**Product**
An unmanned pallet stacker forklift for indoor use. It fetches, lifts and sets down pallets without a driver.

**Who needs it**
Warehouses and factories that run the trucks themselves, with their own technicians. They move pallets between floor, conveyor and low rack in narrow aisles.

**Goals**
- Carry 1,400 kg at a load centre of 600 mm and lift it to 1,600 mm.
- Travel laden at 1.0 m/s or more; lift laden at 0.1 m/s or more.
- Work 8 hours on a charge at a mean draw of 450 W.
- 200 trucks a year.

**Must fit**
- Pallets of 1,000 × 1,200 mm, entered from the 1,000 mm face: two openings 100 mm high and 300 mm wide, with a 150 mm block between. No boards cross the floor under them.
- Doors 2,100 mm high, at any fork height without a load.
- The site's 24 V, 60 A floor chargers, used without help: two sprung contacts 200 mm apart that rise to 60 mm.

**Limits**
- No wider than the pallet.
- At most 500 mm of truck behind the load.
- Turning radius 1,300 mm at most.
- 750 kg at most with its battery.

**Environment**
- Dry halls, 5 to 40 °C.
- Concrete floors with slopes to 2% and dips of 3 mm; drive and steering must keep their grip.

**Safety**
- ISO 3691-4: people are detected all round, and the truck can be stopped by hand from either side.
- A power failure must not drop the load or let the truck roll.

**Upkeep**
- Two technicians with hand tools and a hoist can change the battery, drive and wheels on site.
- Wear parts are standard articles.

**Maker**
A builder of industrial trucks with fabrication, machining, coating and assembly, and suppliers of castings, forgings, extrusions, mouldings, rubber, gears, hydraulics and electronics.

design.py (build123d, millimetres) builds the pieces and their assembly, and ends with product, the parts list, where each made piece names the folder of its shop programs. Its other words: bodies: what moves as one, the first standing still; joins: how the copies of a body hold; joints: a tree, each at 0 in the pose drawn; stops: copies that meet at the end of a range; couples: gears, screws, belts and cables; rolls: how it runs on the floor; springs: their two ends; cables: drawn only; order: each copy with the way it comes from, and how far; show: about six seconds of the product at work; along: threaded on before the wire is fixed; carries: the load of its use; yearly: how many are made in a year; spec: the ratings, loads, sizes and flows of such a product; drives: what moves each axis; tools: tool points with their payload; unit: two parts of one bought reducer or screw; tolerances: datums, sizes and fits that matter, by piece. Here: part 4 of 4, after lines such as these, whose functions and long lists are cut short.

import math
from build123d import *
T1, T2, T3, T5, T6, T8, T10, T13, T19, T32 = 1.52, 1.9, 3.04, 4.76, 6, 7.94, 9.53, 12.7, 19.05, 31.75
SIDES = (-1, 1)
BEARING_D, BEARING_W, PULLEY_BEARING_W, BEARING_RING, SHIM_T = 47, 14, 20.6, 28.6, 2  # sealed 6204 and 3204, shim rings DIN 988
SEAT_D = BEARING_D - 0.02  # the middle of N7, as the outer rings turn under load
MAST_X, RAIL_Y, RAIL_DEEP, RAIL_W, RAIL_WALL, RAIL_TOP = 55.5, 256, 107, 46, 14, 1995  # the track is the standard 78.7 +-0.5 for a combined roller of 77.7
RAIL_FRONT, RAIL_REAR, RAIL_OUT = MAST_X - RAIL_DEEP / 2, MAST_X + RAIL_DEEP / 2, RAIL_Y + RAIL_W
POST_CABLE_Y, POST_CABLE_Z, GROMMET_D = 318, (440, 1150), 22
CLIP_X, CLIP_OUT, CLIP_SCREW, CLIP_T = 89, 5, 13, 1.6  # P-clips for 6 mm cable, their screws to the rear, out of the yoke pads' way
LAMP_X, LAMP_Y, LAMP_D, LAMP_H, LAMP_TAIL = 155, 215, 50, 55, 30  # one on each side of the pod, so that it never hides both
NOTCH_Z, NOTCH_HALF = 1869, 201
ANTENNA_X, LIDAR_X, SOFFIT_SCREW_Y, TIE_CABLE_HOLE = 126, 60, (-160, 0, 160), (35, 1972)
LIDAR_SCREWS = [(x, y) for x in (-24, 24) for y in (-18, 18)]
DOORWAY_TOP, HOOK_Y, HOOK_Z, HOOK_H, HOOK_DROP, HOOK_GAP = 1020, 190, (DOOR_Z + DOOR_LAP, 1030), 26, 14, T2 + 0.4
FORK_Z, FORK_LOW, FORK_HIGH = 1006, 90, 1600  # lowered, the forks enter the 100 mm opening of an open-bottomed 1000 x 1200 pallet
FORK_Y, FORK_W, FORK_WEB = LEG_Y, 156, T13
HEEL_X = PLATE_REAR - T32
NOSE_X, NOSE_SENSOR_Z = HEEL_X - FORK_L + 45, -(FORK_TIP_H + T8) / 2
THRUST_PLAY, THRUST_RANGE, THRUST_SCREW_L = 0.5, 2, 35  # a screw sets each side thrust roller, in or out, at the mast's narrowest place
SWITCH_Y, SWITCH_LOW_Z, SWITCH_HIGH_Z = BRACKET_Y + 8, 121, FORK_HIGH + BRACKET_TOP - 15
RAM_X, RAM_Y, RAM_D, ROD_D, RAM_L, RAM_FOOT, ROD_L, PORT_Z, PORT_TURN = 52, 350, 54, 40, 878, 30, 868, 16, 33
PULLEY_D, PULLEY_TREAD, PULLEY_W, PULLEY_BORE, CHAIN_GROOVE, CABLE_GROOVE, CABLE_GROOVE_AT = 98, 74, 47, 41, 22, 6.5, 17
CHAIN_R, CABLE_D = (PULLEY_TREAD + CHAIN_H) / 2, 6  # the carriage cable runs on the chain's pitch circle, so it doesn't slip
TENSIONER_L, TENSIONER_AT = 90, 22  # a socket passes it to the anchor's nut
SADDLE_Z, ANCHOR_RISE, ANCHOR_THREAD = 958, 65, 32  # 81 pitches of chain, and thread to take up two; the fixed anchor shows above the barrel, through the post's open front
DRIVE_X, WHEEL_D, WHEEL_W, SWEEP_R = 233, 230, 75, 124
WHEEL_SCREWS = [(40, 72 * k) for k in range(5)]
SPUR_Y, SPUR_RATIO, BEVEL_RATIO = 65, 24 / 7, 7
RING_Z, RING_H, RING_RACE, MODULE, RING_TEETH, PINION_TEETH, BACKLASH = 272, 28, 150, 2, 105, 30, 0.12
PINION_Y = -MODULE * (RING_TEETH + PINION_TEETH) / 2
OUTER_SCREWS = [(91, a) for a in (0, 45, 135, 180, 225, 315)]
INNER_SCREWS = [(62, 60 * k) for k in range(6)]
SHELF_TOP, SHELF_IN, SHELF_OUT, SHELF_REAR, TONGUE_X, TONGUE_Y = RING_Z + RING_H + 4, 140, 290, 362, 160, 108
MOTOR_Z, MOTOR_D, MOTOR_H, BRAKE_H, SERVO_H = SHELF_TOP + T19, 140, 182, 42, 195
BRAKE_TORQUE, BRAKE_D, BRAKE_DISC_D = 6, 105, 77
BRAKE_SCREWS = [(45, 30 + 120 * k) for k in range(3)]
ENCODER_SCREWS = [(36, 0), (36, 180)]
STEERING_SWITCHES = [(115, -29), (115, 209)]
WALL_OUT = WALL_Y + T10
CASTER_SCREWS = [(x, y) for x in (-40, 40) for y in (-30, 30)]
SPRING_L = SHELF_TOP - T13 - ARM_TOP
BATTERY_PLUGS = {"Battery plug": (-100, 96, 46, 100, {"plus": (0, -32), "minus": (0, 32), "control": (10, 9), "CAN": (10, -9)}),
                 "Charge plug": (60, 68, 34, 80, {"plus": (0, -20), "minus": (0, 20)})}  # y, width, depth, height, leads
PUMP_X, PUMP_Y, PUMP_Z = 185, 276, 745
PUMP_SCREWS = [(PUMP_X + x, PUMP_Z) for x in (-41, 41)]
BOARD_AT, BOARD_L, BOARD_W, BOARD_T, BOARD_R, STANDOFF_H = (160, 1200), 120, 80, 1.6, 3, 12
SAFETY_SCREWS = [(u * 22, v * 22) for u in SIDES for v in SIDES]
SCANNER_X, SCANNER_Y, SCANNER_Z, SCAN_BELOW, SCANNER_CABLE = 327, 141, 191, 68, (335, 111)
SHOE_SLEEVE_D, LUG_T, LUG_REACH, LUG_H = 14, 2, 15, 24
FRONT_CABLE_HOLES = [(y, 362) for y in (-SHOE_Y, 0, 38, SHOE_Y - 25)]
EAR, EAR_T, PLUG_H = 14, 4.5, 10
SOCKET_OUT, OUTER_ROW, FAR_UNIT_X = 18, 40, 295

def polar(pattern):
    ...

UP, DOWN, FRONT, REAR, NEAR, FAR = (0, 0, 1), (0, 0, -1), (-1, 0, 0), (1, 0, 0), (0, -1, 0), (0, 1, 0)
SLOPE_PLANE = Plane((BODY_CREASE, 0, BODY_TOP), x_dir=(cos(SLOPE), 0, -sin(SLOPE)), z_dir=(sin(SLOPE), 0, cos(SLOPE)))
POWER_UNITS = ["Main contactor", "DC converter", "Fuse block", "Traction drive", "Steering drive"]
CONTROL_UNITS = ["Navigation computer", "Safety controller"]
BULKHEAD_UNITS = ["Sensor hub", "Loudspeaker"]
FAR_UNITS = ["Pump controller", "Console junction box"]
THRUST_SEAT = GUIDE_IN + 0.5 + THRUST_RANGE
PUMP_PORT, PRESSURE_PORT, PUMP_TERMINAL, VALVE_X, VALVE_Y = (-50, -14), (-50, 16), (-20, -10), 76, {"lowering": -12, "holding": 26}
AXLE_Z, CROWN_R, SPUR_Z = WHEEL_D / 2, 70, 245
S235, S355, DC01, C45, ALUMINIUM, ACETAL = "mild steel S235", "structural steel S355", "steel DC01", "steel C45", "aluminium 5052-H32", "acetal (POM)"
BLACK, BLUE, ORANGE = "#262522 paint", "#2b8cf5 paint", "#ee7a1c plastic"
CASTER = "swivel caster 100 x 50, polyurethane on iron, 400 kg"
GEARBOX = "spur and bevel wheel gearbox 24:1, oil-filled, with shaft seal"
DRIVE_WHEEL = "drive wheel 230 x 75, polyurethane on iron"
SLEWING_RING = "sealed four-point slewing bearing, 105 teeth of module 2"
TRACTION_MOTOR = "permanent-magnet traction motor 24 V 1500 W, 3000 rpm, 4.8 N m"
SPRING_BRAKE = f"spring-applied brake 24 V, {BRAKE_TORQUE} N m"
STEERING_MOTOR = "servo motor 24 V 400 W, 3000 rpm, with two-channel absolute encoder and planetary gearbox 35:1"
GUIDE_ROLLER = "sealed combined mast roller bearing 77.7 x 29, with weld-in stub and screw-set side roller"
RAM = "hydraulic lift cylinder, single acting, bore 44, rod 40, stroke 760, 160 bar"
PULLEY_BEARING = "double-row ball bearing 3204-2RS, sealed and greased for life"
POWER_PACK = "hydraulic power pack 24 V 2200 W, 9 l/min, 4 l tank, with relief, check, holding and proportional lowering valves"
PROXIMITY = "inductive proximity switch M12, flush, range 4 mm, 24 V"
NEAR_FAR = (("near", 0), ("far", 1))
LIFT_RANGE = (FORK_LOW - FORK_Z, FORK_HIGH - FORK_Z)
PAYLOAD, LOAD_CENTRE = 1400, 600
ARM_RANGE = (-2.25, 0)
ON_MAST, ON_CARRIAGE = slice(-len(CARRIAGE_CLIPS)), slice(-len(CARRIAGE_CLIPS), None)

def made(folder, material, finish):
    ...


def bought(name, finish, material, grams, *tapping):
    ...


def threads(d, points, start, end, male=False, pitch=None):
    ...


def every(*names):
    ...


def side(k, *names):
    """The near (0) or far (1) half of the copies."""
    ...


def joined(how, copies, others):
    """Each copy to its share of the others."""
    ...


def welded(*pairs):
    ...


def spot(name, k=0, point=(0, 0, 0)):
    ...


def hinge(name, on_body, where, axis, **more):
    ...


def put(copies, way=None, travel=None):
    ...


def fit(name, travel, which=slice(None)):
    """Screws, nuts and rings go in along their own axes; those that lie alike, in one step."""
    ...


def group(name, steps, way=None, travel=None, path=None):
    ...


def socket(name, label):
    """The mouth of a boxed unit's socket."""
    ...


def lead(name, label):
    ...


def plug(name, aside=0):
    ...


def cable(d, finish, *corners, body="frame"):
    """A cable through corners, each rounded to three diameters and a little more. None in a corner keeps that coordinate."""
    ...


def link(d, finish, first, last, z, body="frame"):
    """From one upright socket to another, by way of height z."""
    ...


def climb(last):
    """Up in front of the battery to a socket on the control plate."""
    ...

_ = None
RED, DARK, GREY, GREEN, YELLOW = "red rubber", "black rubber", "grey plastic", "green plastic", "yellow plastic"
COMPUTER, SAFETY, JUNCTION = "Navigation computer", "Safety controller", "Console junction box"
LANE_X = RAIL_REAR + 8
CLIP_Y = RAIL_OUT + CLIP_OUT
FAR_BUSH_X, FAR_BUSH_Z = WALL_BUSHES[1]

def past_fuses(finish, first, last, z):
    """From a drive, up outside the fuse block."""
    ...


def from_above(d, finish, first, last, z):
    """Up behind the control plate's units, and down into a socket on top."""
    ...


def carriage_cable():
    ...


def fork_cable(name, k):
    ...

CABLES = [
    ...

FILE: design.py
    cable(8, "orange rubber", socket("Steering drive", "motor"), (_, _, MOTOR_Z + 140), (_, PINION_Y, _), spot("Steering motor", 0, (40, 0, 140))),
    cable(6, GREEN, socket("Steering drive", "encoder"), (_, _, MOTOR_Z + 180), (_, PINION_Y, _), spot("Steering motor", 0, (40, 0, 180))),
    *[cable(9, finish, spot("Shoe lug", k, (LUG_REACH, 0, LUG_H)), (_, _, 200), (66, FRONT_CABLE_HOLES[-k][0], 290), (_, _, 362), (140, _, _), (_, _, 440), (LANE_X, y, 515),
            (_, _, 1022), (*lead("Charge plug", label)[:2], _), lead("Charge plug", label)) for k, finish, label, y in ((0, RED, "plus", -60), (1, DARK, "minus", 80))],
    # Control supply and buses
    link(6, GREY, lead("Battery plug", "control"), socket(JUNCTION, "battery"), 1090),
    link(6, GREY, socket(JUNCTION, "converter"), socket("DC converter", "in"), 1100),
    link(6, GREY, socket("DC converter", "computer"), socket(COMPUTER, "supply"), 1100),
    from_above(6, GREY, socket("DC converter", "safety"), socket(SAFETY, "supply"), 1125),
    link(5, GREEN, socket("Traction drive", "CAN"), socket("Steering drive", "CAN out"), 735),
    past_fuses(GREEN, socket("Steering drive", "CAN in"), socket(COMPUTER, "drives"), 1115),
    link(5, GREEN, lead("Battery plug", "CAN"), socket(COMPUTER, "battery"), 1090),
    cable(5, GREEN, socket("Pump controller", "CAN"), (_, _, 900), (338, _, 930), (_, _, 1035), (*socket(COMPUTER, "pump")[:2], _), socket(COMPUTER, "pump")),
    link(5, GREEN, socket(COMPUTER, "safety"), socket(SAFETY, "computer"), 1283),
    cable(6, GREY, socket(SAFETY, "board"), (_, _, 1286), (175, 100, _), (_, *plug("supply")[1:]), plug("supply")),
    cable(5, GREY, socket("Loudspeaker", "in"), *climb(socket(COMPUTER, "speaker"))),
    # The safety controller's outputs and feedback
    link(5, YELLOW, socket("Main contactor", "coil"), socket(SAFETY, "contactor"), 1080),
    past_fuses(YELLOW, socket("Traction drive", "safe stop"), socket(SAFETY, "traction stop"), 1108),
    past_fuses(YELLOW, socket("Steering drive", "torque off"), socket(SAFETY, "steering off"), 1070),
    cable(6, YELLOW, spot("Brake body", 0, (-BRAKE_D / 2 - PLUG_H, 0, 28)), (LANE_X, _, _), *climb(socket(SAFETY, "brake"))),
    cable(5, YELLOW, spot("Motor encoder", 0, (-18, 34, 12)), (_, 56, _), (LANE_X, 32, _), *climb(socket(SAFETY, "speed"))),
    cable(5, YELLOW, spot("Steering motor", 0, (-40, 0, 180)), (175, _, _), (LANE_X, -18, 520), *climb(socket(SAFETY, "steering angle"))),
    cable(5, YELLOW, spot("Height encoder", 0, (15, -22 - PLUG_H, 48)), (_, 128, _), (_, _, 190), (40, 100, 240), (60, FRONT_CABLE_HOLES[2][0], 320), (_, _, 362), (140, _, _), (_, _, 405),
          (LANE_X, 46, 445), *climb(socket(SAFETY, "height"))),
    # Scanners
    *[cable(6, YELLOW, spot("Safety scanner", k, (0, 0, PLUG_H)), (_, _, 314), (LANE_X + 2, SIDES[k] * 235, _), (_, _, 1045), (*socket(SAFETY, f"{name} scanner")[:2], _),
            socket(SAFETY, f"{name} scanner")) for name, k in NEAR_FAR],
    cable(6, YELLOW, spot("Safety scanner", 2, (0, 0, PLUG_H)), (_, _, 362), (140, _, _), (_, _, 405), (LANE_X, 16, 445), *climb(socket(SAFETY, "fork scanner"))),
    cable(6, YELLOW, spot("Safety scanner", 3, (0, 0, PLUG_H)), (_, _, 225), (*SCANNER_CABLE, 275), (_, _, 350), (165, _, _), (_, 60, 400), (LANE_X, _, 440), *climb(socket(SAFETY, "rear scanner"))),
    # Console
    cable(6, GREEN, spot("Touch screen", 0, (40, 0, -22 - PLUG_H)), spot("Touch screen", 0, (40, 0, -70)), (*socket(JUNCTION, "screen")[:2], 1125), socket(JUNCTION, "screen")),
    *[cable(5, YELLOW, spot("Emergency stop button", k, (0, 0, -56)), spot("Emergency stop button", k, (0, 0, -85)), (*socket(JUNCTION, f"{name} stop")[:2], 1150), socket(JUNCTION, f"{name} stop"))
      for name, k in NEAR_FAR],
    cable(6, GREY, spot("Key switch", 0, (0, 0, -56)), (_, socket(JUNCTION, "key")[1], _), (socket(JUNCTION, "key")[0], _, 1110), socket(JUNCTION, "key")),
    link(6, GREEN, socket(JUNCTION, "computer"), socket(COMPUTER, "screen"), 1100),
    from_above(6, YELLOW, socket(JUNCTION, "safety"), socket(SAFETY, "console"), 1125),
    # Head
    cable(6, GREEN, socket(COMPUTER, "router"), (_, _, 1289), (150, -POST_CABLE_Y, _), (_, _, POST_CABLE_Z[1]), (CLIP_X, _, _), (_, -CLIP_Y, 1220), (_, _, 1870), (122, _, 1930), (ANTENNA_X, -280, 1980),
          (_, socket("Radio router", "computer")[1], _), socket("Radio router", "computer")),
    cable(3, DARK, socket("Radio router", "antenna"), spot("Antenna", 0, (0, 0, -14))),
    cable(5, GREEN, socket("Radio router", "lidar"), (_, _, TIE_CABLE_HOLE[1]), (LIDAR_X, _, _), (_, 0, 1910), spot("Navigation lidar", 0, (0, 0, 12))),
    *[cable(4, GREY, socket("Radio router", f"{name} lamp"), (_, _, NOTCH_Z + 9), (LAMP_X, _, _), (_, SIDES[k] * LAMP_Y, _), spot("Signal lamp", k, (0, 0, -LAMP_TAIL))) for name, k in NEAR_FAR],
    cable(6, GREY, spot("Lift limit switch", 1, (0, 0, 66)), (185, _, _), (150, 290, 1880), (125, CLIP_Y, _), (CLIP_X, _, _), (_, _, 1220), (_, POST_CABLE_Y, POST_CABLE_Z[1]), (165, _, _),
          (_, 230, 1160), (_, *plug("top switch")[1:]), plug("top switch")),
    # Lift and sensors
    cable(4, GREY, plug("pump", -3), (170, _, _), (250, WALL_OUT + SOCKET_OUT, 1100), (_, _, 930), (socket("Pump controller", "contactor")[0], _, 900), socket("Pump controller", "contactor")),
    cable(4, GREY, plug("pump", 3), (165, _, _), (250, 245, 1100), (_, _, 950), (PUMP_X + VALVE_X, PUMP_Y + VALVE_Y["holding"], 860), spot("Pump block", 0, (VALVE_X, VALVE_Y["holding"], 8))),
    link(4, GREY, socket("Pump controller", "valve"), spot("Pump block", 0, (VALVE_X, VALVE_Y["lowering"], 8)), PUMP_Z + 21),
    cable(4, GREY, spot("Pressure switch", 0, (0, 0, 40)), (*socket("Pump controller", "pressure")[:2], _), socket("Pump controller", "pressure")),
    cable(8, GREY, socket("Sensor hub", "board"), (_, _, 485), (LANE_X, _, 520), (_, _, 1070), (165, plug("hub")[1], 1125), (_, _, plug("hub")[2]), plug("hub")),
    carriage_cable(),
    *[fork_cable(name, k) for name, k in NEAR_FAR],
    link(4, GREEN, spot("Pallet camera", 0, (-30, -16 - PLUG_H, SOCKET_OUT)), socket("Carriage junction box", "camera"), FORK_Z + 68, body="carriage"),
    {"d": 1, "finish": "steel", "through": [["frame", spot("Height encoder", 0, (0, 0, 72)), UP], ["carriage", spot("Wire lug"), UP]]},
    cable(5, GREY, spot("Lift limit switch", 0, (0, 0, 66)), (178, _, _), (_, 150, _), (_, _, 240), (205, 302, _), (_, _, 314), (FAR_BUSH_X + 25, 240, _), (FAR_BUSH_X + 3, 226, FAR_BUSH_Z + 3), (_, 182, _),
          (*socket("Sensor hub", "bottom switch")[:2], _), socket("Sensor hub", "bottom switch")),
    cable(5, GREY, spot("Steering limit switch", 0, (0, 0, 66)), (_, _, 372), (_, socket("Sensor hub", "rear switch")[1], _), (RAIL_REAR + SOCKET_OUT, _, _), socket("Sensor hub", "rear switch")),
    link(5, GREY, spot("Steering limit switch", 1, (0, 0, 66)), socket("Sensor hub", "front switch"), 388),
]

ORDER = [
    # The frame is welded and coated
    put(every("Deck")), put(every("Leg"), DOWN, 80), put(every("Skirt tab"), DOWN, 80), put(every("Skirt stay"), DOWN, 80), put(every("Rear skirt"), DOWN, 80),
    put(every("Near rail", "Far rail"), FRONT, 130), put(every("Bulkhead"), REAR, 300), put(every("Top tie"), REAR, 40),
    *[step for name, k in NEAR_FAR for step in group(f"{name} shelf", [put(side(k, "Shelf")), put(side(k, "Pivot lug"), DOWN, 30)], REAR, 300)],
    put(every("Pinion guard"), DOWN, 40),
    put(every("Near wall", "Far wall"), REAR, 300), put(every("Battery rail"), REAR, 200), *[put(side(k, "Ram saddle"), (0, s, 0), 120) for k, s in enumerate(SIDES)],
    *fit("Lift limit switch", 70), *fit("Sensor nut", 60, slice(0, 2)),
    # Load rollers and casters
    *[step for name, k in NEAR_FAR for step in [
        *group(f"{name} load roller", [put(side(k, "Load roller")), put([f"Roller bearing {ring} ring-{2 * k + 1}" for ring in ("outer", "inner")], NEAR, 30), put(side(k, "Roller spacer"), FAR, 110),
                                       put([f"Roller bearing {ring} ring-{2 * k + 2}" for ring in ("outer", "inner")], FAR, 30)], FRONT, 100),
        put(side(k, "Roller shim"), FRONT, 70), put([f"Axle-{k + 1}"], (0, SIDES[k], 0), 140),
        *group(f"{name} caster arm", [put(side(k, "Caster arm")), put(side(k, "Arm boss"), UP, 40), *fit("Arm bush", 30, slice(2 * k, 2 * k + 2))], REAR, 300),
        put([f"Axle-{k + 3}"], (0, SIDES[k], 0), 260),
        *[put([shim], DOWN, 150) for shim in side(k, "Caster shim")[::-1]], put(side(k, "Caster plate", "Caster fork", "Caster wheel"), DOWN, 150)]],
    *fit("Axle set screw, thread lock", 40), *fit("Pivot set screw, thread lock", 260), *fit("Caster screw", 50),
    *[{"put": [copy], "path": [(0, 0, -12.2), (x / 4, y / 4, 0), (0, 0, -150)]} for copy, (x, y) in zip(every("Caster nut"), 2 * CASTER_SCREWS)],
    *[step for name, k in NEAR_FAR for step in group(f"{name} spring", [put(side(k, "Bump tube")), put(side(k, "Caster spring"), UP, 150)], path=[(0, SIDES[k] * 220, 0)])],
    *fit("Spring sleeve", 30), *fit("Rebound washer", 20), *fit("Spring screw, thread lock", 190),
    # Sensors and contacts in the base
    *[step for k, (x, y, _) in enumerate((NEAR, FAR, FRONT)) for step in group(f"scanner {k + 1}", [
        put([f"Safety scanner-{k + 1}"]), put([f"Scanner bracket-{k + 1}"], UP, 40), *fit("Safety scanner screw", 20, slice(4 * k, 4 * k + 4))], path=[(1.5 * x, 1.5 * y, 0), (0, 0, 62), (150 * x, 150 * y, 0)])],
    *[{"put": every("Scanner bracket screw")[2 * k:2 * k + 2], "path": [(0, 0, 50), (0, s * 150, 0)]} for k, s in enumerate(SIDES)], *fit("Scanner bracket screw", 40, slice(4, 6)),
    put(every("Height encoder"), UP, 30), *fit("Height encoder screw", 20),
    *[step for name, k in NEAR_FAR for step in group(f"{name} shoe", [put(side(k, "Shoe insulator")), put(side(k, "Charging shoe"), DOWN, 20), put(side(k, "Shoe sleeve"), UP, 25), put(side(k, "Shoe screw"), DOWN, 50),
                                                                         put(side(k, "Shoe lug"), UP, 25), put(side(k, "Shoe nut"), UP, 30)], DOWN, 80)],
    *fit("Insulator sleeve", 30), *fit("Insulator screw", 30),
    # Drive unit
    *fit("Drive plate dowel", 30),
    *group("drive unit", [
        put(every("Gearbox housing", "Gearbox input", "Gearbox layshaft", "Gearbox output")), put(every("Drive wheel hub", "Drive wheel tyre"), NEAR, 160), *fit("Wheel screw, thread lock", 70),
        put(every("Slewing ring gear", "Slewing ring race"), UP, 60), *fit("Ring screw, thread lock", 45), put(every("Drive plate"), UP, 40), *fit("Race screw, thread lock", 40),
        put(every("Traction motor stator", "Traction motor rotor"), UP, 60), *fit("Motor screw, thread lock", 40), put(every("Brake body", "Brake disc"), UP, 70), *fit("Brake screw, thread lock", 60),
        put(every("Motor encoder"), UP, 30), *fit("Encoder screw", 20),
        *group("steering motor", [put(every("Steering motor", "Steering motor shaft")), put(every("Steering pinion"), DOWN, 45), *fit("Pinion washer", 10), *fit("Pinion screw, thread lock", 25)], UP, 80),
        *fit("Steering motor screw, thread lock", 30), *fit("Steering limit switch", 70), *fit("Sensor nut", 40, slice(2, 4))], path=[(0, 0, 40), (15, 0, 0), (0, 0, 90), (300, 0, 0)]),
    *fit("Drive plate washer", 10), *fit("Drive plate screw, thread lock", 40),
    *group("scanner 4", [put(["Safety scanner-4"]), put(every("Scanner hanger"), UP, 40), *fit("Safety scanner screw", 20, slice(12, 16))], path=[(0, 0, 5), (150, 0, 0)]), *fit("Hanger screw, thread lock", 20),
    # Carriage
    *group("carriage", [
        put(every("Carriage plate")), put(every("Roller bracket", "Chain lug", "Wire lug"), REAR, 40), put(every("Stop lug"), REAR, 40),
        *[step for name, k in NEAR_FAR for step in group(f"{name} fork", [put(side(k, "Fork top")), put(side(k, "Fork web"), DOWN, 40), put(side(k, "Fork nose", "Fork conduit"), DOWN, 90)], FRONT, 40)],
        *fit("Guide roller stub", 40), *fit("Guide roller", 40), *fit("Guide roller cap", 40), *fit("Thrust roller", 40), *fit("Thrust screw", 40), *fit("Thrust lock nut", 20),
        put(every("Fork tip sensor"), FRONT, 110), *fit("Sensor nut", 50, slice(4, 6)), put(every("Pallet camera", "Carriage junction box"), REAR, 40), *fit("Carriage unit screw", 30),
        *fit("Cable clip", 15, ON_CARRIAGE), *fit("Clip screw, thread lock", 15, ON_CARRIAGE)], UP, 1100),
    put(every("Lift stop"), FRONT, 100), *fit("Lift stop screw, thread lock", 40),
    *fit("Cable clip", 15, ON_MAST), *fit("Clip screw, thread lock", 15, ON_MAST), *fit("Cable bush", 15), *fit("Hose bush", 15),
    # Rams, pulleys and chains
    *[step for name, k in NEAR_FAR for step in [
        put(side(k, "Ram barrel", "Ram rod"), UP, 1900),
        *group(f"{name} pulley head", [
            *group(f"{name} pulley", [put(side(k, "Chain pulley")), put([f"Pulley bearing {ring} ring-{2 * k + 1}" for ring in ("outer", "inner")], NEAR, 30), put(side(k, "Pulley spacer"), FAR, 50),
                                      put([f"Pulley bearing {ring} ring-{2 * k + 2}" for ring in ("outer", "inner")], FAR, 30)]),
            put(side(k, "Pulley yoke"), DOWN, 80), put(side(k, "Pulley shim"), UP, 60), put(side(k, "Pulley pin"), (0, SIDES[k], 0), 90), put(side(k, "Circlip"), (0, -SIDES[k], 0), 15),
            *fit("Yoke pad", 15, slice(k, k + 1)), *fit("Pad screw, thread lock", 25, slice(2 * k, 2 * k + 2))], UP, 560)]],
    *fit("Ram screw, thread lock", 70), *fit("Hose fitting", 25),
    *[step for n in (1, 2, 3, 4) for step in group(f"anchor {n}", [put([f"Chain anchor-{n}"]), put([f"Anchor lock nut-{n}"], DOWN, 50)], UP, 260)],
    *[{"put": [copy], "path": [(0, 0, -30), (0, SIDES[k % 2] * 120, 0)]} for k, copy in enumerate(every("Anchor nut"))],
    *fit("Chain keeper", 15), *fit("Keeper screw, thread lock", 20), *fit("Cable tensioner", 40),
    *[step for name, k in NEAR_FAR for step in group(f"{name} post cover", [put(every(f"{name.title()} post cover")), *fit("Grommet", 15, slice(2 * k, 2 * k + 2))], UP, 1900)], *fit("Post cover screw, thread lock", 20),
    # Hydraulics and electrics
    put(every("Hose tee"), FAR, 60), *fit("Tee screw", 45),
    *group("power pack", [put(every("Pump block", "Pump motor", "Oil tank")), *fit("Pressure switch", 50)], FAR, 200), *fit("Pump screw, thread lock", 35),
    put(every(*FAR_UNITS), FAR, 30), *fit("Far unit screw", 20),
    *group("power plate", [put(every("Power plate")), put(every(*POWER_UNITS), NEAR, 30), *fit("Power unit screw", 20)], REAR, 300), *fit("Power plate screw", 25),
    {"put": every(*BULKHEAD_UNITS), "path": [(0, 0, 170), (300, 0, 0)]},
    put(every("Control plate"), REAR, 60), *fit("Control plate screw", 25), put(every(*CONTROL_UNITS, "Radio router"), REAR, 60), *fit("Body unit screw", 300),
    *fit("Standoff", 15), put(every("IO board"), REAR, 30), *fit("Board screw", 15),
    *group("tray", [put(every("Battery tray")), put(every("Slide strip"), UP, 15), *fit("Strip screw, thread lock", 20)], REAR, 260),
    {"put": every("Tray shim"), "path": [(0, 0, -22), (300, 0, 0)]}, *fit("Tray washer", 10), *fit("Tray screw, thread lock", 20),
    put(every("Battery"), REAR, 260), *fit("Battery screw, thread lock", 20), put(every("Battery stop"), REAR, 20), *fit("Battery stop screw", 20),
    # Covers
    *group("head", [put(every("Head top")), put(every("Head wall"), DOWN, 200), put(every("Head pad"), DOWN, 180), put(every("Antenna"), UP, 25), *fit("Antenna nut", 20), *fit("Signal lamp", 40), *fit("Lamp nut", 40),
                    *group("pod", [put(every("Pod")), *fit("Pod insert", 150), put(every("Pod cap"), FRONT, 20)], UP, 130), *fit("Pod screw", 20)], UP, 220), *fit("Head screw, thread lock", 20),
    *group("soffit", [put(every("Soffit")), *fit("Grommet", 15, slice(4, 5)), put(every("Lidar neck"), DOWN, 30), put(every("Navigation lidar"), DOWN, 30), *fit("Lidar screw, thread lock", 55)], DOWN, 100), *fit("Soffit screw, thread lock", 20),
    *group("console", [put(every("Console wall")), put(every("Door sill"), REAR, 200), *fit("Door nut", 15), *group("console top", [put(every("Console top")), *fit("Screen nut", 15)], UP, 200),
                       put(every("Bezel"), UP, 200), put(every("Bezel cheek"), UP, 200),
                       put(every("Touch screen"), tuple(-SLOPE_PLANE.z_dir), 40), *fit("Screen screw, thread lock", 20), *fit("Stop collar", 15), *fit("Emergency stop button", 80), *fit("Stop nut", 60),
                       *fit("Key switch", 70), *fit("Key switch nut", 60)], REAR, 320),
    *fit("Console screw, thread lock", 20), {"put": every(*BATTERY_PLUGS), "path": [(0, 0, 24.5), (120, 0, 0)]},
    *group("door", [put(every("Door")), put(every("Door hook"), FRONT, 20)], path=[(0, 0, HOOK_DROP + 1), (200, 0, 0)]), *fit("Door screw, thread lock", 15),
    *[put(side(k, "Side skirt"), (0, s, 0), 160) for k, s in enumerate(SIDES)], *fit("Skirt screw, thread lock", 20),
]

product = {
    "name": "Unmanned pallet stacker forklift",
    "yearly": 200,
    # The rails are rolled mast channel
    "pieces": {
        "Deck": made("deck", S355, BLACK),
        "Leg": made("leg", S355, BLACK),
        "Side skirt": made("side_skirt", S235, BLACK),
        "Skirt stay": made("skirt_stay", S235, BLACK),
        "Skirt tab": made("skirt_tab", S235, BLACK),
        "Skirt screw, thread lock": {"bought": "ISO7380 M6x12"},
        "Rear skirt": made("rear_skirt", S235, BLACK),
        "Near rail": made("near_rail", S355, BLUE),
        "Far rail": made("far_rail", S355, BLUE),
        "Bulkhead": made("bulkhead", S355, BLACK) | {"threads": threads(12, [(SWITCH_Y, SWITCH_LOW_Z)], 0, T10, pitch=1)},
        "Top tie": made("top_tie", S355, BLACK) | {"threads": threads(12, [(SWITCH_Y, SWITCH_HIGH_Z)], 0, T13, pitch=1)},
        "Shelf": made("shelf", S355, BLACK),
        "Near wall": made("near_wall", S355, BLACK),
        "Far wall": made("far_wall", S355, BLACK),
        "Battery rail": made("battery_rail", S235, BLACK),
        "Pivot lug": made("pivot_lug", S355, BLACK),
        "Pinion guard": made("pinion_guard", S235, BLACK),
        "Ram saddle": made("ram_saddle", S355, BLUE) | {"threads": threads(10, [(CHAIN_R, TENSIONER_AT)], 0, T19, pitch=1)},
        "Lift stop": made("lift_stop", S355, "zinc steel"),
        "Lift stop screw, thread lock": {"bought": "ISO4762 M8x35"},
        "Load roller": bought("polyurethane load roller 80 x 99 on a steel core, seats 47", ORANGE, "steel", 1400),
        "Roller bearing outer ring": {"bought": "BEARING 6204"},
        "Roller bearing inner ring": {"bought": "BEARING 6204"},
        "Roller spacer": made("roller_spacer", S235, "steel"),
        "Roller shim": bought("support ring DIN 988 20 x 28 x 2", "steel", "steel", 5),
        "Axle": made("axle", C45, "blackened steel"),
        "Axle set screw, thread lock": {"bought": "ISO4026 M5x12"},
        "Pivot set screw, thread lock": {"bought": "ISO4026 M5x12"},
        "Caster arm": made("caster_arm", S355, BLACK),
        "Arm boss": made("arm_boss", S355, BLACK),
        "Arm bush": bought("oil-filled sintered bronze bush 20 x 24 x 20, flange 28 x 2", "bronze", "bronze", 22),
        "Caster shim": made("caster_shim", DC01, "zinc steel"),
        "Caster plate": bought(CASTER, "zinc steel", "steel", 650),
        "Caster fork": bought(CASTER, "zinc steel", "steel", 550),
        "Caster wheel": bought(CASTER, ORANGE, "polyurethane", 1100),
        "Caster screw": {"bought": "ISO4762 M8x45"},
        "Caster nut": {"bought": "ISO7040 M8"},
        "Caster spring": made("caster_spring", "spring steel", "steel"),
        "Bump tube": made("bump_tube", S235, "zinc steel"),
        "Spring sleeve": made("spring_sleeve", S235, "zinc steel"),
        "Rebound washer": bought("thick washer DIN 7349 M10", "zinc steel", "steel", 13),
        "Spring screw, thread lock": {"bought": "ISO4762 M10x170"},
        "Gearbox housing": bought(GEARBOX, "grey paint", "cast iron", 15500, threads(8, polar(OUTER_SCREWS), RING_Z, RING_Z - 16)),
        "Gearbox input": bought(GEARBOX, "steel", "steel", 350),
        "Gearbox layshaft": bought(GEARBOX, "steel", "steel", 1400),
        "Gearbox output": bought(GEARBOX, "steel", "steel", 2900, threads(10, polar(WHEEL_SCREWS), 12, 25.9)),
        "Drive wheel hub": bought(DRIVE_WHEEL, "grey paint", "cast iron", 4900),
        "Drive wheel tyre": bought(DRIVE_WHEEL, ORANGE, "polyurethane", 1200),
        "Wheel screw, thread lock": {"bought": "ISO4762 M10x25"},
        "Slewing ring gear": bought(SLEWING_RING, "steel", "steel", 3400),
        "Slewing ring race": bought(SLEWING_RING, "steel", "steel", 2100, threads(8, polar(INNER_SCREWS), SHELF_TOP - RING_Z, SHELF_TOP - RING_Z - 20)),
        "Ring screw, thread lock": {"bought": "ISO4762 M8x30"},
        "Drive plate": made("drive_plate", S355, "zinc steel") | {"threads": threads(12, polar(STEERING_SWITCHES), 0, T19, pitch=1)},
        "Drive plate dowel": {"bought": "ISO2338 10x24"},
        "Race screw, thread lock": {"bought": "ISO4762 M8x25"},
        "Drive plate washer": bought("thick washer DIN 7349 M10", "zinc steel", "steel", 13),
        "Drive plate screw, thread lock": {"bought": "ISO4762 M10x35"},
        "Traction motor stator": bought(TRACTION_MOTOR, "dark grey paint", "aluminium", 9500, threads(5, polar(BRAKE_SCREWS), MOTOR_H, MOTOR_H - 14)),
        "Traction motor rotor": bought(TRACTION_MOTOR, "steel", "steel", 3400),
        "Motor screw, thread lock": {"bought": "ISO4762 M8x25"},
        "Brake body": bought(SPRING_BRAKE, "blackened steel", "steel", 1900, threads(4, polar(ENCODER_SCREWS), BRAKE_H, BRAKE_H - 10)),
        "Brake disc": bought(SPRING_BRAKE, "steel", "steel", 150),
        "Brake screw, thread lock": {"bought": "ISO4762 M5x50"},
        "Motor encoder": bought("magnetic motor encoder 5 V, 4096 counts, two outputs, PL d", "black plastic", "PA6", 90),
        "Encoder screw": {"bought": "ISO4762 M4x10"},
        "Steering motor": bought(STEERING_MOTOR, "dark grey paint", "aluminium", 2800),
        "Steering motor shaft": bought(STEERING_MOTOR, "steel", "steel", 250, threads(6, [(0, 0)], 0.5, 18)),
        "Steering pinion": bought("spur gear module 2, 30 teeth, 20 wide, C45 with hardened teeth, hub 45 x 15, bore 16 with keyway", "blackened steel", "steel", 560),
        "Pinion washer": bought("washer ISO 7094 M6", "zinc steel", "steel", 5),
        "Pinion screw, thread lock": {"bought": "ISO4762 M6x16"},
        "Steering motor screw, thread lock": {"bought": "ISO4762 M6x20"},
        "Steering limit switch": bought(PROXIMITY, "nickel", "brass", 30, threads(12, [(0, 0)], 0, 58, male=True, pitch=1)),
        "Carriage plate": made("carriage_plate", S355, BLACK),
        "Roller bracket": made("roller_bracket", S355, BLUE),
        "Stop lug": made("stop_lug", S355, BLUE),
        "Chain lug": made("chain_lug", S355, BLACK),
        "Wire lug": made("wire_lug", S355, BLACK),
        "Fork top": made("fork_top", S355, BLACK),
        "Fork web": made("fork_web", S355, BLACK),
        "Fork nose": made("fork_nose", S355, BLACK) | {"threads": threads(12, [(0, NOSE_SENSOR_Z)], 0, T8, pitch=1)},
        "Fork conduit": made("fork_conduit", S235, BLACK),
        "Guide roller stub": bought(GUIDE_ROLLER, "steel", "steel", 430, threads(10, [(0, 0)], 0, THRUST_SEAT - THRUST_RANGE)),
        "Guide roller cap": bought(GUIDE_ROLLER, "steel", "steel", 90),
        "Guide roller": bought(GUIDE_ROLLER, "steel", "steel", 600),
        "Thrust roller": bought(GUIDE_ROLLER, "steel", "steel", 160),
        "Thrust screw": {"bought": "ISO4026 M10x35"},
        "Thrust lock nut": {"bought": "ISO4035 M10"},
        "Fork tip sensor": bought("photoelectric sensor M12, 24 V", "nickel", "brass", 30, threads(12, [(0, 0)], 0, 58, male=True, pitch=1)),
        "Pallet camera": bought("depth camera 24 V 4 W, with CAN output", "dark grey paint", "aluminium", 220),
        "Carriage junction box": bought("sensor junction box 24 V, 4 ports", "black plastic", "PA6", 150),
        "Carriage unit screw": {"bought": "ISO4762 M5x12"},
        "Ram barrel": bought(RAM, "black paint", "steel", 6000, threads(10, [(0, 0)], 0, 22), [{"male": False, "d": 14, "pitch": 1.5, "from": [RAM_D / 2, 0, PORT_Z], "to": [12, 0, PORT_Z]}]),
        "Ram rod": bought(RAM, "chrome", "steel", 8700, threads(16, [(0, 0)], ROD_L + 24, ROD_L, male=True)),

        "Ram screw, thread lock": {"bought": "ISO10642 M10x50"},
        "Hose fitting": bought("hose fitting M14 x 1.5 with burst valve", "zinc steel", "steel", 45, threads(14, [(0, 0)], -11, 0, male=True, pitch=1.5)),
        "Pulley yoke": made("pulley_yoke", C45, "zinc steel"),
        "Chain keeper": made("chain_keeper", S235, "zinc steel"),
        "Keeper screw, thread lock": {"bought": "ISO4762 M5x12"},
        "Yoke pad": made("yoke_pad", ACETAL, "black plastic"),
        "Pad screw, thread lock": {"bought": "ISO4762 M5x12"},
        "Chain pulley": made("pulley", C45, "blackened steel"),
        "Pulley bearing outer ring": bought(PULLEY_BEARING, "steel", "steel", 110),
        "Pulley bearing inner ring": bought(PULLEY_BEARING, "steel", "steel", 50),
        "Pulley spacer": made("pulley_spacer", S235, "steel"),
        "Pulley shim": bought("support ring DIN 988 20 x 28 x 2", "steel", "steel", 5),
        "Pulley pin": made("pulley_pin", C45, "blackened steel"),
        "Circlip": bought("circlip DIN 471 20 x 1.2", "blackened steel", "spring steel", 2),
        "Chain anchor": bought("chain anchor M12 with pin, for leaf chain LH0844", "zinc steel", "steel", 130, threads(12, [(0, 0)], -T19 - 20, ANCHOR_THREAD, male=True)),
        "Anchor lock nut": {"bought": "ISO4035 M12"},
        "Anchor nut": {"bought": "ISO7040 M12"},
        "Cable tensioner": bought("spring-loaded cable grip M10 x 1 for 6 mm cable, 40 N, 40 mm of travel", "zinc steel", "steel", 45, threads(10, [(0, 0)], -12, 0, male=True, pitch=1)),
        "Pump block": bought(POWER_PACK, "aluminium", "aluminium", 4000, [{"male": False, "d": 10, "pitch": 1.5, "from": [x - PUMP_X, WALL_OUT - PUMP_Y, 0], "to": [x - PUMP_X, WALL_OUT - PUMP_Y + 20, 0]} for x, _ in PUMP_SCREWS],
                             [{"male": False, "d": 10, "pitch": 1, "from": [55, *PRESSURE_PORT], "to": [43, *PRESSURE_PORT]}]),
        "Pump motor": bought(POWER_PACK, "black paint", "steel", 9000),
        "Oil tank": bought(POWER_PACK, "white plastic", "HDPE", 4100),
        "Pressure switch": bought("hydraulic pressure switch M10 x 1, 24 V, set to 5 bar, proof to 300 bar", "zinc steel", "steel", 60, threads(10, [(0, 0)], -9, 0, male=True, pitch=1)),
        "Pump screw, thread lock": {"bought": "ISO4762 M10x25"},
        "Hose tee": bought("hydraulic tee block G3/8, 250 bar", "zinc steel", "steel", 330),
        "Tee screw": {"bought": "ISO4762 M5x35"},
        "Battery tray": made("battery_tray", S235, "zinc steel"),
        "Tray shim": {"bought": "ISO7089 M6"},
        "Tray washer": {"bought": "ISO7089 M6"},
        "Tray screw, thread lock": {"bought": "ISO4762 M6x16"},
        "Slide strip": made("slide_strip", ACETAL, "black plastic"),
        "Strip screw, thread lock": {"bought": "ISO10642 M4x10"},
        "Battery": bought("LiFePO4 battery 24 V 180 Ah with 300 A fuse, management board, protection and thermistor, handles and lifting eyes", "#3a4a5a paint", "steel", 58000),
        "Battery plug": bought("connector DIN 43589, 320 A, with handle and auxiliary contacts", "black plastic", "PA6", 600),
        "Charge plug": bought("connector DIN 43589, 80 A, with handle", "black plastic", "PA6", 220),
        "Battery stop": made("battery_stop", S235, "zinc steel"),
        "Battery stop screw": {"bought": "ISO4762 M5x12"},
        "Battery screw, thread lock": {"bought": "ISO4762 M5x12"},
        "Power plate": made("power_plate", ALUMINIUM, "aluminium"),
        "Control plate": made("control_plate", ALUMINIUM, "aluminium"),
        "Power plate screw": {"bought": "ISO4762 M5x16"},
        "Control plate screw": {"bought": "ISO4762 M5x16"},
        "Main contactor": bought("safety contactor 24 V 250 A, with mirror contact and precharge", "black plastic", "PA6", 600),
        "DC converter": bought("isolated DC converter 24 V 200 W", "aluminium", "aluminium", 350),
        "Fuse block": bought("fuse block with minus bar, 175 A, 100 A and 30 A", "black plastic", "PA6", 650),
        "Traction drive": bought("servo drive 24 V, 80 A rated, 240 A peak, with safe stop 1 (monitored ramp) and safe torque off", "aluminium", "aluminium", 1200),
        "Steering drive": bought("servo drive 24 V, 25 A rated, 70 A peak, with safe torque off", "aluminium", "aluminium", 450),
        "Pump controller": bought("DC pump controller 24 V 200 A, CAN, with line contactor and proportional valve output", "aluminium", "aluminium", 650),
        "Console junction box": bought("junction box 24 V 10 A, 8 keyed ports", "black plastic", "PA6", 160),
        "Navigation computer": bought("fanless navigation computer 24 V 35 W", "dark grey paint", "aluminium", 1300),
        "Safety controller": bought("safety controller 24 V, two channels, PL e, with speed and ramp monitor and delayed 2 A outputs", "#e0c020 plastic", "PC", 550),
        "Sensor hub": bought("sensor junction box 24 V, 6 ports", "black plastic", "PA6", 180),
        "Loudspeaker": bought("voice loudspeaker 24 V 10 W", "black plastic", "ABS", 200),
        "Radio router": bought("Wi-Fi and 5G router with Ethernet switch and two 24 V outputs, 24 V 8 W", "dark grey paint", "aluminium", 350),
        "Power unit screw": {"bought": "ISO4762 M5x12"},
        "Far unit screw": {"bought": "ISO4762 M5x12"},
        "Body unit screw": {"bought": "ISO4762 M5x12"},
        "Standoff": bought("hexagon standoff M3 x 12, male and female", "brass", "brass", 2, threads(3, [(0, 0)], -6, 0, male=True), threads(3, [(0, 0)], STANDOFF_H, STANDOFF_H - 8)),
        "IO board": made("io_board", "FR4", "green plastic"),
        "Board screw": {"bought": "ISO4762 M3x8"},
        "Safety scanner": bought("safety laser scanner, IEC 61496 type 3, PL d, 275 degrees, 3 m field, 24 V 4 W", "black plastic", "aluminium", 670, threads(5, SAFETY_SCREWS, 0, -10)),
        "Scanner bracket": made("scanner_bracket", S235, "zinc steel"),
        "Scanner bracket screw": {"bought": "ISO4762 M5x10"},
        "Safety scanner screw": {"bought": "ISO4762 M5x12"},
        "Scanner hanger": made("scanner_hanger", S235, "zinc steel"),
        "Hanger screw, thread lock": {"bought": "ISO7380 M5x12"},
        "Lift limit switch": bought(PROXIMITY, "nickel", "brass", 30, threads(12, [(0, 0)], 0, 58, male=True, pitch=1)),
        "Sensor nut": {"bought": "ISO4035 M12x1"},
        "Height encoder": bought("draw-wire encoder 2 m, absolute, CANopen Safety, 24 V", "aluminium", "aluminium", 420),
        "Height encoder screw": {"bought": "ISO4762 M5x12"},
        "Shoe insulator": made("shoe_insulator", ACETAL, "black plastic"),
        "Charging shoe": made("charging_shoe", "copper", "copper"),
        "Shoe screw": {"bought": "ISO10642 M8x40"},
        "Shoe sleeve": made("shoe_sleeve", "copper", "copper"),
        "Shoe lug": bought("tubular cable lug 16 mm2, M8, angled 90 degrees", "nickel", "copper", 14),
        "Shoe nut": {"bought": "ISO7040 M8"},
        "Insulator sleeve": bought("flanged compression limiter for M6, 8.8 x 11", "zinc steel", "steel", 3),
        "Insulator screw": {"bought": "ISO4762 M6x20"},
        "Cable clip": bought("rubber-lined P-clip DIN 3016 for 6 mm cable, M5", "zinc steel", "steel", 4),
        "Clip screw, thread lock": {"bought": "ISO7380 M5x8"},
        "Cable bush": bought("rubber cable bush 22 x 16", "black rubber", "rubber", 3),
        "Hose bush": bought("rubber cable bush 34 x 28", "black rubber", "rubber", 5),
        "Near post cover": made("near_post_cover", DC01, BLUE),
        "Far post cover": made("far_post_cover", DC01, BLUE),
        "Grommet": bought("cable grommet 22 for a 2.3 mm wall", "black rubber", "rubber", 3),
        "Post cover screw, thread lock": {"bought": "ISO7380 M6x12"},
        "Head top": made("head_top", DC01, BLACK),
        "Head wall": made("head_wall", DC01, BLACK),
        "Head pad": made("head_pad", DC01, BLACK),
        "Head screw, thread lock": {"bought": "ISO7380 M6x12"},
        "Antenna": bought("Wi-Fi, 5G and satellite puck antenna", "black plastic", "ASA", 60, threads(12, [(0, 0)], -14, 0, male=True, pitch=1)),
        "Antenna nut": {"bought": "ISO4035 M12x1"},
        "Signal lamp": bought("amber LED flashing lamp 24 V 2 W, for a 22 mm hole", ORANGE, "PC", 90, threads(22, [(0, 0)], -20, 0, male=True, pitch=1)),
        "Lamp nut": bought("panel nut M22 x 1", "black plastic", "PA6", 3, threads(22, [(0, 0)], 0, 6, pitch=1)),
        "Pod": made("pod", "ABS", BLUE),
        "Pod cap": made("pod_cap", "ABS", BLUE),
        "Pod insert": {"bought": "INSERT M4x8"},
        "Pod screw": {"bought": "ISO7380 M4x8"},
        "Soffit": made("soffit", DC01, BLACK),
        "Lidar neck": made("lidar_neck", S235, BLACK),
        "Navigation lidar": bought("3D navigation lidar 24 V 7 W", "black plastic", "aluminium", 265, threads(3, LIDAR_SCREWS, 0, -8)),
        "Lidar screw, thread lock": {"bought": "ISO4762 M3x45"},
        "Soffit screw, thread lock": {"bought": "ISO7380 M6x12"},
        "Console wall": made("console_wall", DC01, BLACK),
        "Door sill": made("door_sill", DC01, BLACK),
        "Console top": made("console_top", DC01, BLACK),
        "Bezel": made("bezel", DC01, BLACK),
        "Bezel cheek": made("bezel_cheek", DC01, BLACK),
        "Screen nut": {"bought": "CLINCH M4"},
        "Touch screen": bought("10 inch panel touch screen 24 V 8 W", "#c4a56a plastic", "glass", 1100),
        "Screen screw, thread lock": {"bought": "ISO7380 M4x8"},
        "Stop collar": bought("yellow collar for a 22 mm emergency stop", "#f5c518 plastic", "PA6", 20),
        "Emergency stop button": bought("emergency stop button 22 mm, two break contacts, 24 V", "#e5301a plastic", "PA6", 60, threads(22, [(0, 0)], -16, 8, male=True, pitch=1)),
        "Stop nut": bought("panel nut M22 x 1", "black plastic", "PA6", 3, threads(22, [(0, 0)], 0, 6, pitch=1)),
        "Key switch": bought("key switch 22 mm, off, on and sprung reset, 24 V 10 A", "black plastic", "PA6", 70, threads(22, [(0, 0)], -16, 0, male=True, pitch=1)),
        "Key switch nut": bought("panel nut M22 x 1", "black plastic", "PA6", 3, threads(22, [(0, 0)], 0, 6, pitch=1)),
        "Console screw, thread lock": {"bought": "ISO7380 M6x12"},
        "Door": made("door", DC01, BLUE),
        "Door hook": made("door_hook", S235, BLUE),
        "Door nut": {"bought": "CLINCH M4"},
        "Door screw, thread lock": {"bought": "ISO7380 M4x8"},
    },
    "bodies": {
        "frame": every("Deck"),
        "carriage": every("Carriage plate", "Roller bracket", "Stop lug", "Chain lug", "Wire lug", "Fork top", "Fork web", "Fork nose", "Fork conduit", "Guide roller stub", "Guide roller cap",
                          "Thrust roller", "Thrust screw", "Thrust lock nut", "Fork tip sensor", "Pallet camera", "Carriage junction box", "Carriage unit screw")
        + side(1, "Chain anchor", "Anchor lock nut", "Anchor nut") + every("Sensor nut")[4:] + every("Cable clip")[ON_CARRIAGE] + every("Clip screw, thread lock")[ON_CARRIAGE],
        **{f"guide roller {n}": [f"Guide roller-{n}"] for n in (1, 2, 3, 4)},
        "steering": every("Gearbox housing", "Slewing ring gear", "Ring screw, thread lock"),
        "drive wheel": every("Gearbox output", "Drive wheel hub", "Drive wheel tyre", "Wheel screw, thread lock"),
        "layshaft": every("Gearbox layshaft"),
        "traction rotor": every("Traction motor rotor", "Gearbox input", "Brake disc"),
        "steering pinion": every("Steering motor shaft", "Steering pinion", "Pinion washer", "Pinion screw, thread lock"),
        **{f"{name} {body}": side(k, *pieces) for name, k in NEAR_FAR for body, pieces in {
            "ram": ("Ram rod", "Pulley yoke", "Chain keeper", "Keeper screw, thread lock", "Yoke pad", "Pad screw, thread lock", "Pulley bearing inner ring", "Pulley spacer", "Pulley shim", "Pulley pin", "Circlip"),
            "pulley": ("Chain pulley", "Pulley bearing outer ring"),
            "load roller": ("Load roller", "Roller bearing outer ring"),
            "caster arm": ("Caster arm", "Arm boss", "Arm bush", "Caster shim", "Caster plate", "Caster screw", "Caster nut", "Bump tube", "Spring sleeve", "Rebound washer", "Spring screw, thread lock"),
            "caster swivel": ("Caster fork",),
            "caster wheel": ("Caster wheel",)}.items()},
    },
    "joins": [
        # MAG fillet welds on frame and carriage, TIG on the covers' seams, which are ground flush, and on the door's hooks
        # Each fork's top has one unbroken 12 mm fillet across the heel, its toe ground smooth, and 8 mm under the flares
        *welded(("Leg", "Deck"), ("Skirt tab", "Deck"), ("Rear skirt", "Deck"), ("Near rail", "Deck"), ("Far rail", "Deck"), ("Bulkhead", "Deck"), ("Bulkhead", "Near rail"), ("Bulkhead", "Far rail"),
                ("Top tie", "Near rail"), ("Top tie", "Far rail"), ("Shelf", "Bulkhead"), ("Pivot lug", "Shelf"), ("Near wall", "Bulkhead"), ("Far wall", "Bulkhead"),
                ("Skirt stay", "Leg"), ("Stop lug", "Roller bracket"), ("Guide roller stub", "Roller bracket"),
                ("Roller bracket", "Carriage plate"), ("Chain lug", "Carriage plate"), ("Wire lug", "Carriage plate"), ("Fork top", "Carriage plate"), ("Fork web", "Carriage plate"),
                ("Fork web", "Fork top"), ("Fork nose", "Fork top"), ("Fork conduit", "Fork top"), ("Arm boss", "Caster arm"), ("Head wall", "Head top"), ("Head pad", "Head top"), ("Console top", "Console wall"),
                ("Door sill", "Console wall"), ("Bezel", "Console top"), ("Bezel cheek", "Console top"), ("Bezel cheek", "Bezel"), ("Door", "Door hook")),
        ["Pinion guard-1", "Shelf-1", "weld"], *joined("weld", every("Battery rail"), every("Near wall", "Far wall")),
        *joined("weld", every("Near rail", "Far rail"), every("Leg")), *joined("weld", every("Near rail", "Far rail"), every("Ram saddle")), *joined("weld", every("Near wall", "Far wall"), every("Shelf")),
        # The pod's knurled inserts are melted in and the clinch nuts are swaged into the sheet
        *[join for a, b in (("Roller bearing outer ring", "Load roller"), ("Pulley bearing outer ring", "Chain pulley"), ("Arm bush", "Arm boss"), ("Pod insert", "Pod"), ("Screen nut", "Console top"),
                            ("Door nut", "Console wall"), ("Drive plate dowel", "Shelf"), ("Hose bush", "Near wall")) for join in joined("press", every(a), every(b))],
        *joined("press", every("Cable bush"), every("Bulkhead") * len(FRONT_CABLE_HOLES) + every("Top tie", "Near wall", "Far wall")),
        *joined("snap", every("Circlip"), every("Pulley pin")), *joined("glue", every("Pod cap"), every("Pod")),
        *joined("rests", every(*BATTERY_PLUGS), every("Battery")),
    ],
    "joints": [
        {"name": "lift", "type": "slide", "on": "frame", "moves": "carriage", "at": (MAST_X, 0, FORK_Z), "axis": UP, "range": LIFT_RANGE},
        hinge("steering", "frame", (DRIVE_X, 0, RING_Z + RING_H / 2), UP, range=[-90, 90]),
        hinge("drive wheel", "steering", spot("Drive wheel hub"), FAR),
        hinge("layshaft", "steering", (DRIVE_X, SPUR_Y, SPUR_Z), UP),
        hinge("traction rotor", "frame", spot("Traction motor rotor"), UP),
        hinge("steering pinion", "frame", spot("Steering pinion"), UP),
        *[hinge(f"guide roller {k + 1}", "carriage", spot("Guide roller", k), FAR) for k in range(4)],
        *[joint for name, k in NEAR_FAR for joint in [
            {"name": f"{name} ram", "type": "slide", "on": "frame", "moves": f"{name} ram", "at": spot("Ram rod", k), "axis": UP, "range": [end / 2 for end in LIFT_RANGE]},
            hinge(f"{name} pulley", f"{name} ram", spot("Chain pulley", k), FAR),
            hinge(f"{name} load roller", "frame", spot("Load roller", k), FAR),
            hinge(f"{name} caster arm", "frame", spot("Arm boss", k), FAR, range=ARM_RANGE),
            hinge(f"{name} caster swivel", f"{name} caster arm", spot("Caster fork", k), UP),
            hinge(f"{name} caster wheel", f"{name} caster swivel", spot("Caster wheel", k), FAR)]],
    ],
    "stops": [
        {"joint": "lift", "at": LIFT_RANGE[0], "between": ["Roller bracket-1", "Leg-1"]},
        {"joint": "lift", "at": LIFT_RANGE[1], "between": ["Stop lug-1", "Lift stop-1"]},
        *[{"joint": f"{name} caster arm", "at": angle, "between": side(k, piece, "Shelf")} for name, k in NEAR_FAR for angle, piece in zip(ARM_RANGE, ("Bump tube", "Rebound washer"))],
    ],
    "couples": [
        {"follows": "layshaft", "drive": "drive wheel", "ratio": BEVEL_RATIO, "between": ["Gearbox layshaft-1", "Gearbox output-1"], "unit": True},
        {"follows": "traction rotor", "drive": "layshaft", "ratio": -SPUR_RATIO, "between": ["Gearbox input-1", "Gearbox layshaft-1"], "unit": True},
        {"follows": "steering pinion", "drive": "steering", "ratio": -RING_TEETH / PINION_TEETH, "between": ["Steering pinion-1", "Slewing ring gear-1"]},
        *[{"follows": f"{name} ram", "drive": "lift", "ratio": 0.5, "cable": True} for name, k in NEAR_FAR],
    ],
    # The springs keep the drive wheel on the floor; after 1.4 degrees of lean a bump tube meets its shelf and the caster carries as a rigid foot.
    "springs": [{"copy": f"Caster spring-{k + 1}", "from": [f"{name} caster arm", spot("Caster spring", k)], "to": ["frame", spot("Caster spring", k, (0, 0, SPRING_L))]} for name, k in NEAR_FAR],
    "rolls": {"along": REAR, "driven_by": "drive wheel",
              "wheels": [["drive wheel", "Drive wheel tyre-1"], *[[f"{name} {piece.lower()}", f"{piece}-{k + 1}"] for piece in ("Load roller", "Caster wheel") for name, k in NEAR_FAR]]},
    "drives": [
        {"joint": "lift", "by": ["Ram barrel-1", "Ram rod-1"], "rated": 16300, "peak": 18800, "speed": 115, "brake": True},
        # The steering's peak is what its gearbox and key bear; the drive limits the current to it.
        {"joint": "steering", "by": ["Steering motor-1", "Steering motor shaft-1"], "rated": 140, "peak": 245, "speed": 147},
        {"joint": "drive wheel", "by": ["Traction motor stator-1", "Traction motor rotor-1"], "rated": 108, "peak": 320, "speed": 750, "brake": True, "with": "steering"},
    ],
    "tools": [{"on": "Fork top-1", "at": (HEEL_X - LOAD_CENTRE, -FORK_Y + FORK_W / 2, FORK_Z), "payload_kg": PAYLOAD}],
    "carries": [{"on": every("Fork top"), "newtons": round(PAYLOAD * 9.81)}],
    "tolerances": {"Chain pulley": {"general": "ISO 2768-mK", "datums": [[(PULLEY_D + SEAT_D) / 4, 0, PULLEY_W / 2], [SEAT_D / 2, 0, (PULLEY_W - PULLEY_BEARING_W) / 2]],
                                    "features": [{"at": [SEAT_D / 2, 0, s * (PULLEY_W - PULLEY_BEARING_W) / 2], "size": "JS6", "position": 0.03, "ra": 1.6} for s in SIDES]}},
    "cables": CABLES,
    "order": ORDER,
    "show": [
        {"move": {"lift": LIFT_RANGE[0]}, "seconds": 1.3},
        {"move": {"drive wheel": -300}, "seconds": 1},
        {"move": {"lift": LIFT_RANGE[1]}, "seconds": 1.8},
        {"move": {"drive wheel": 0, "lift": 0}, "seconds": 1.1},
        {"move": {"steering": 90}, "seconds": 0.7},
        {"move": {"steering": 0}, "seconds": 0.7},
    ],
    "spec": {"grams": 680000, "volts": 24, "watts": 450, "run_hours": 8},
}
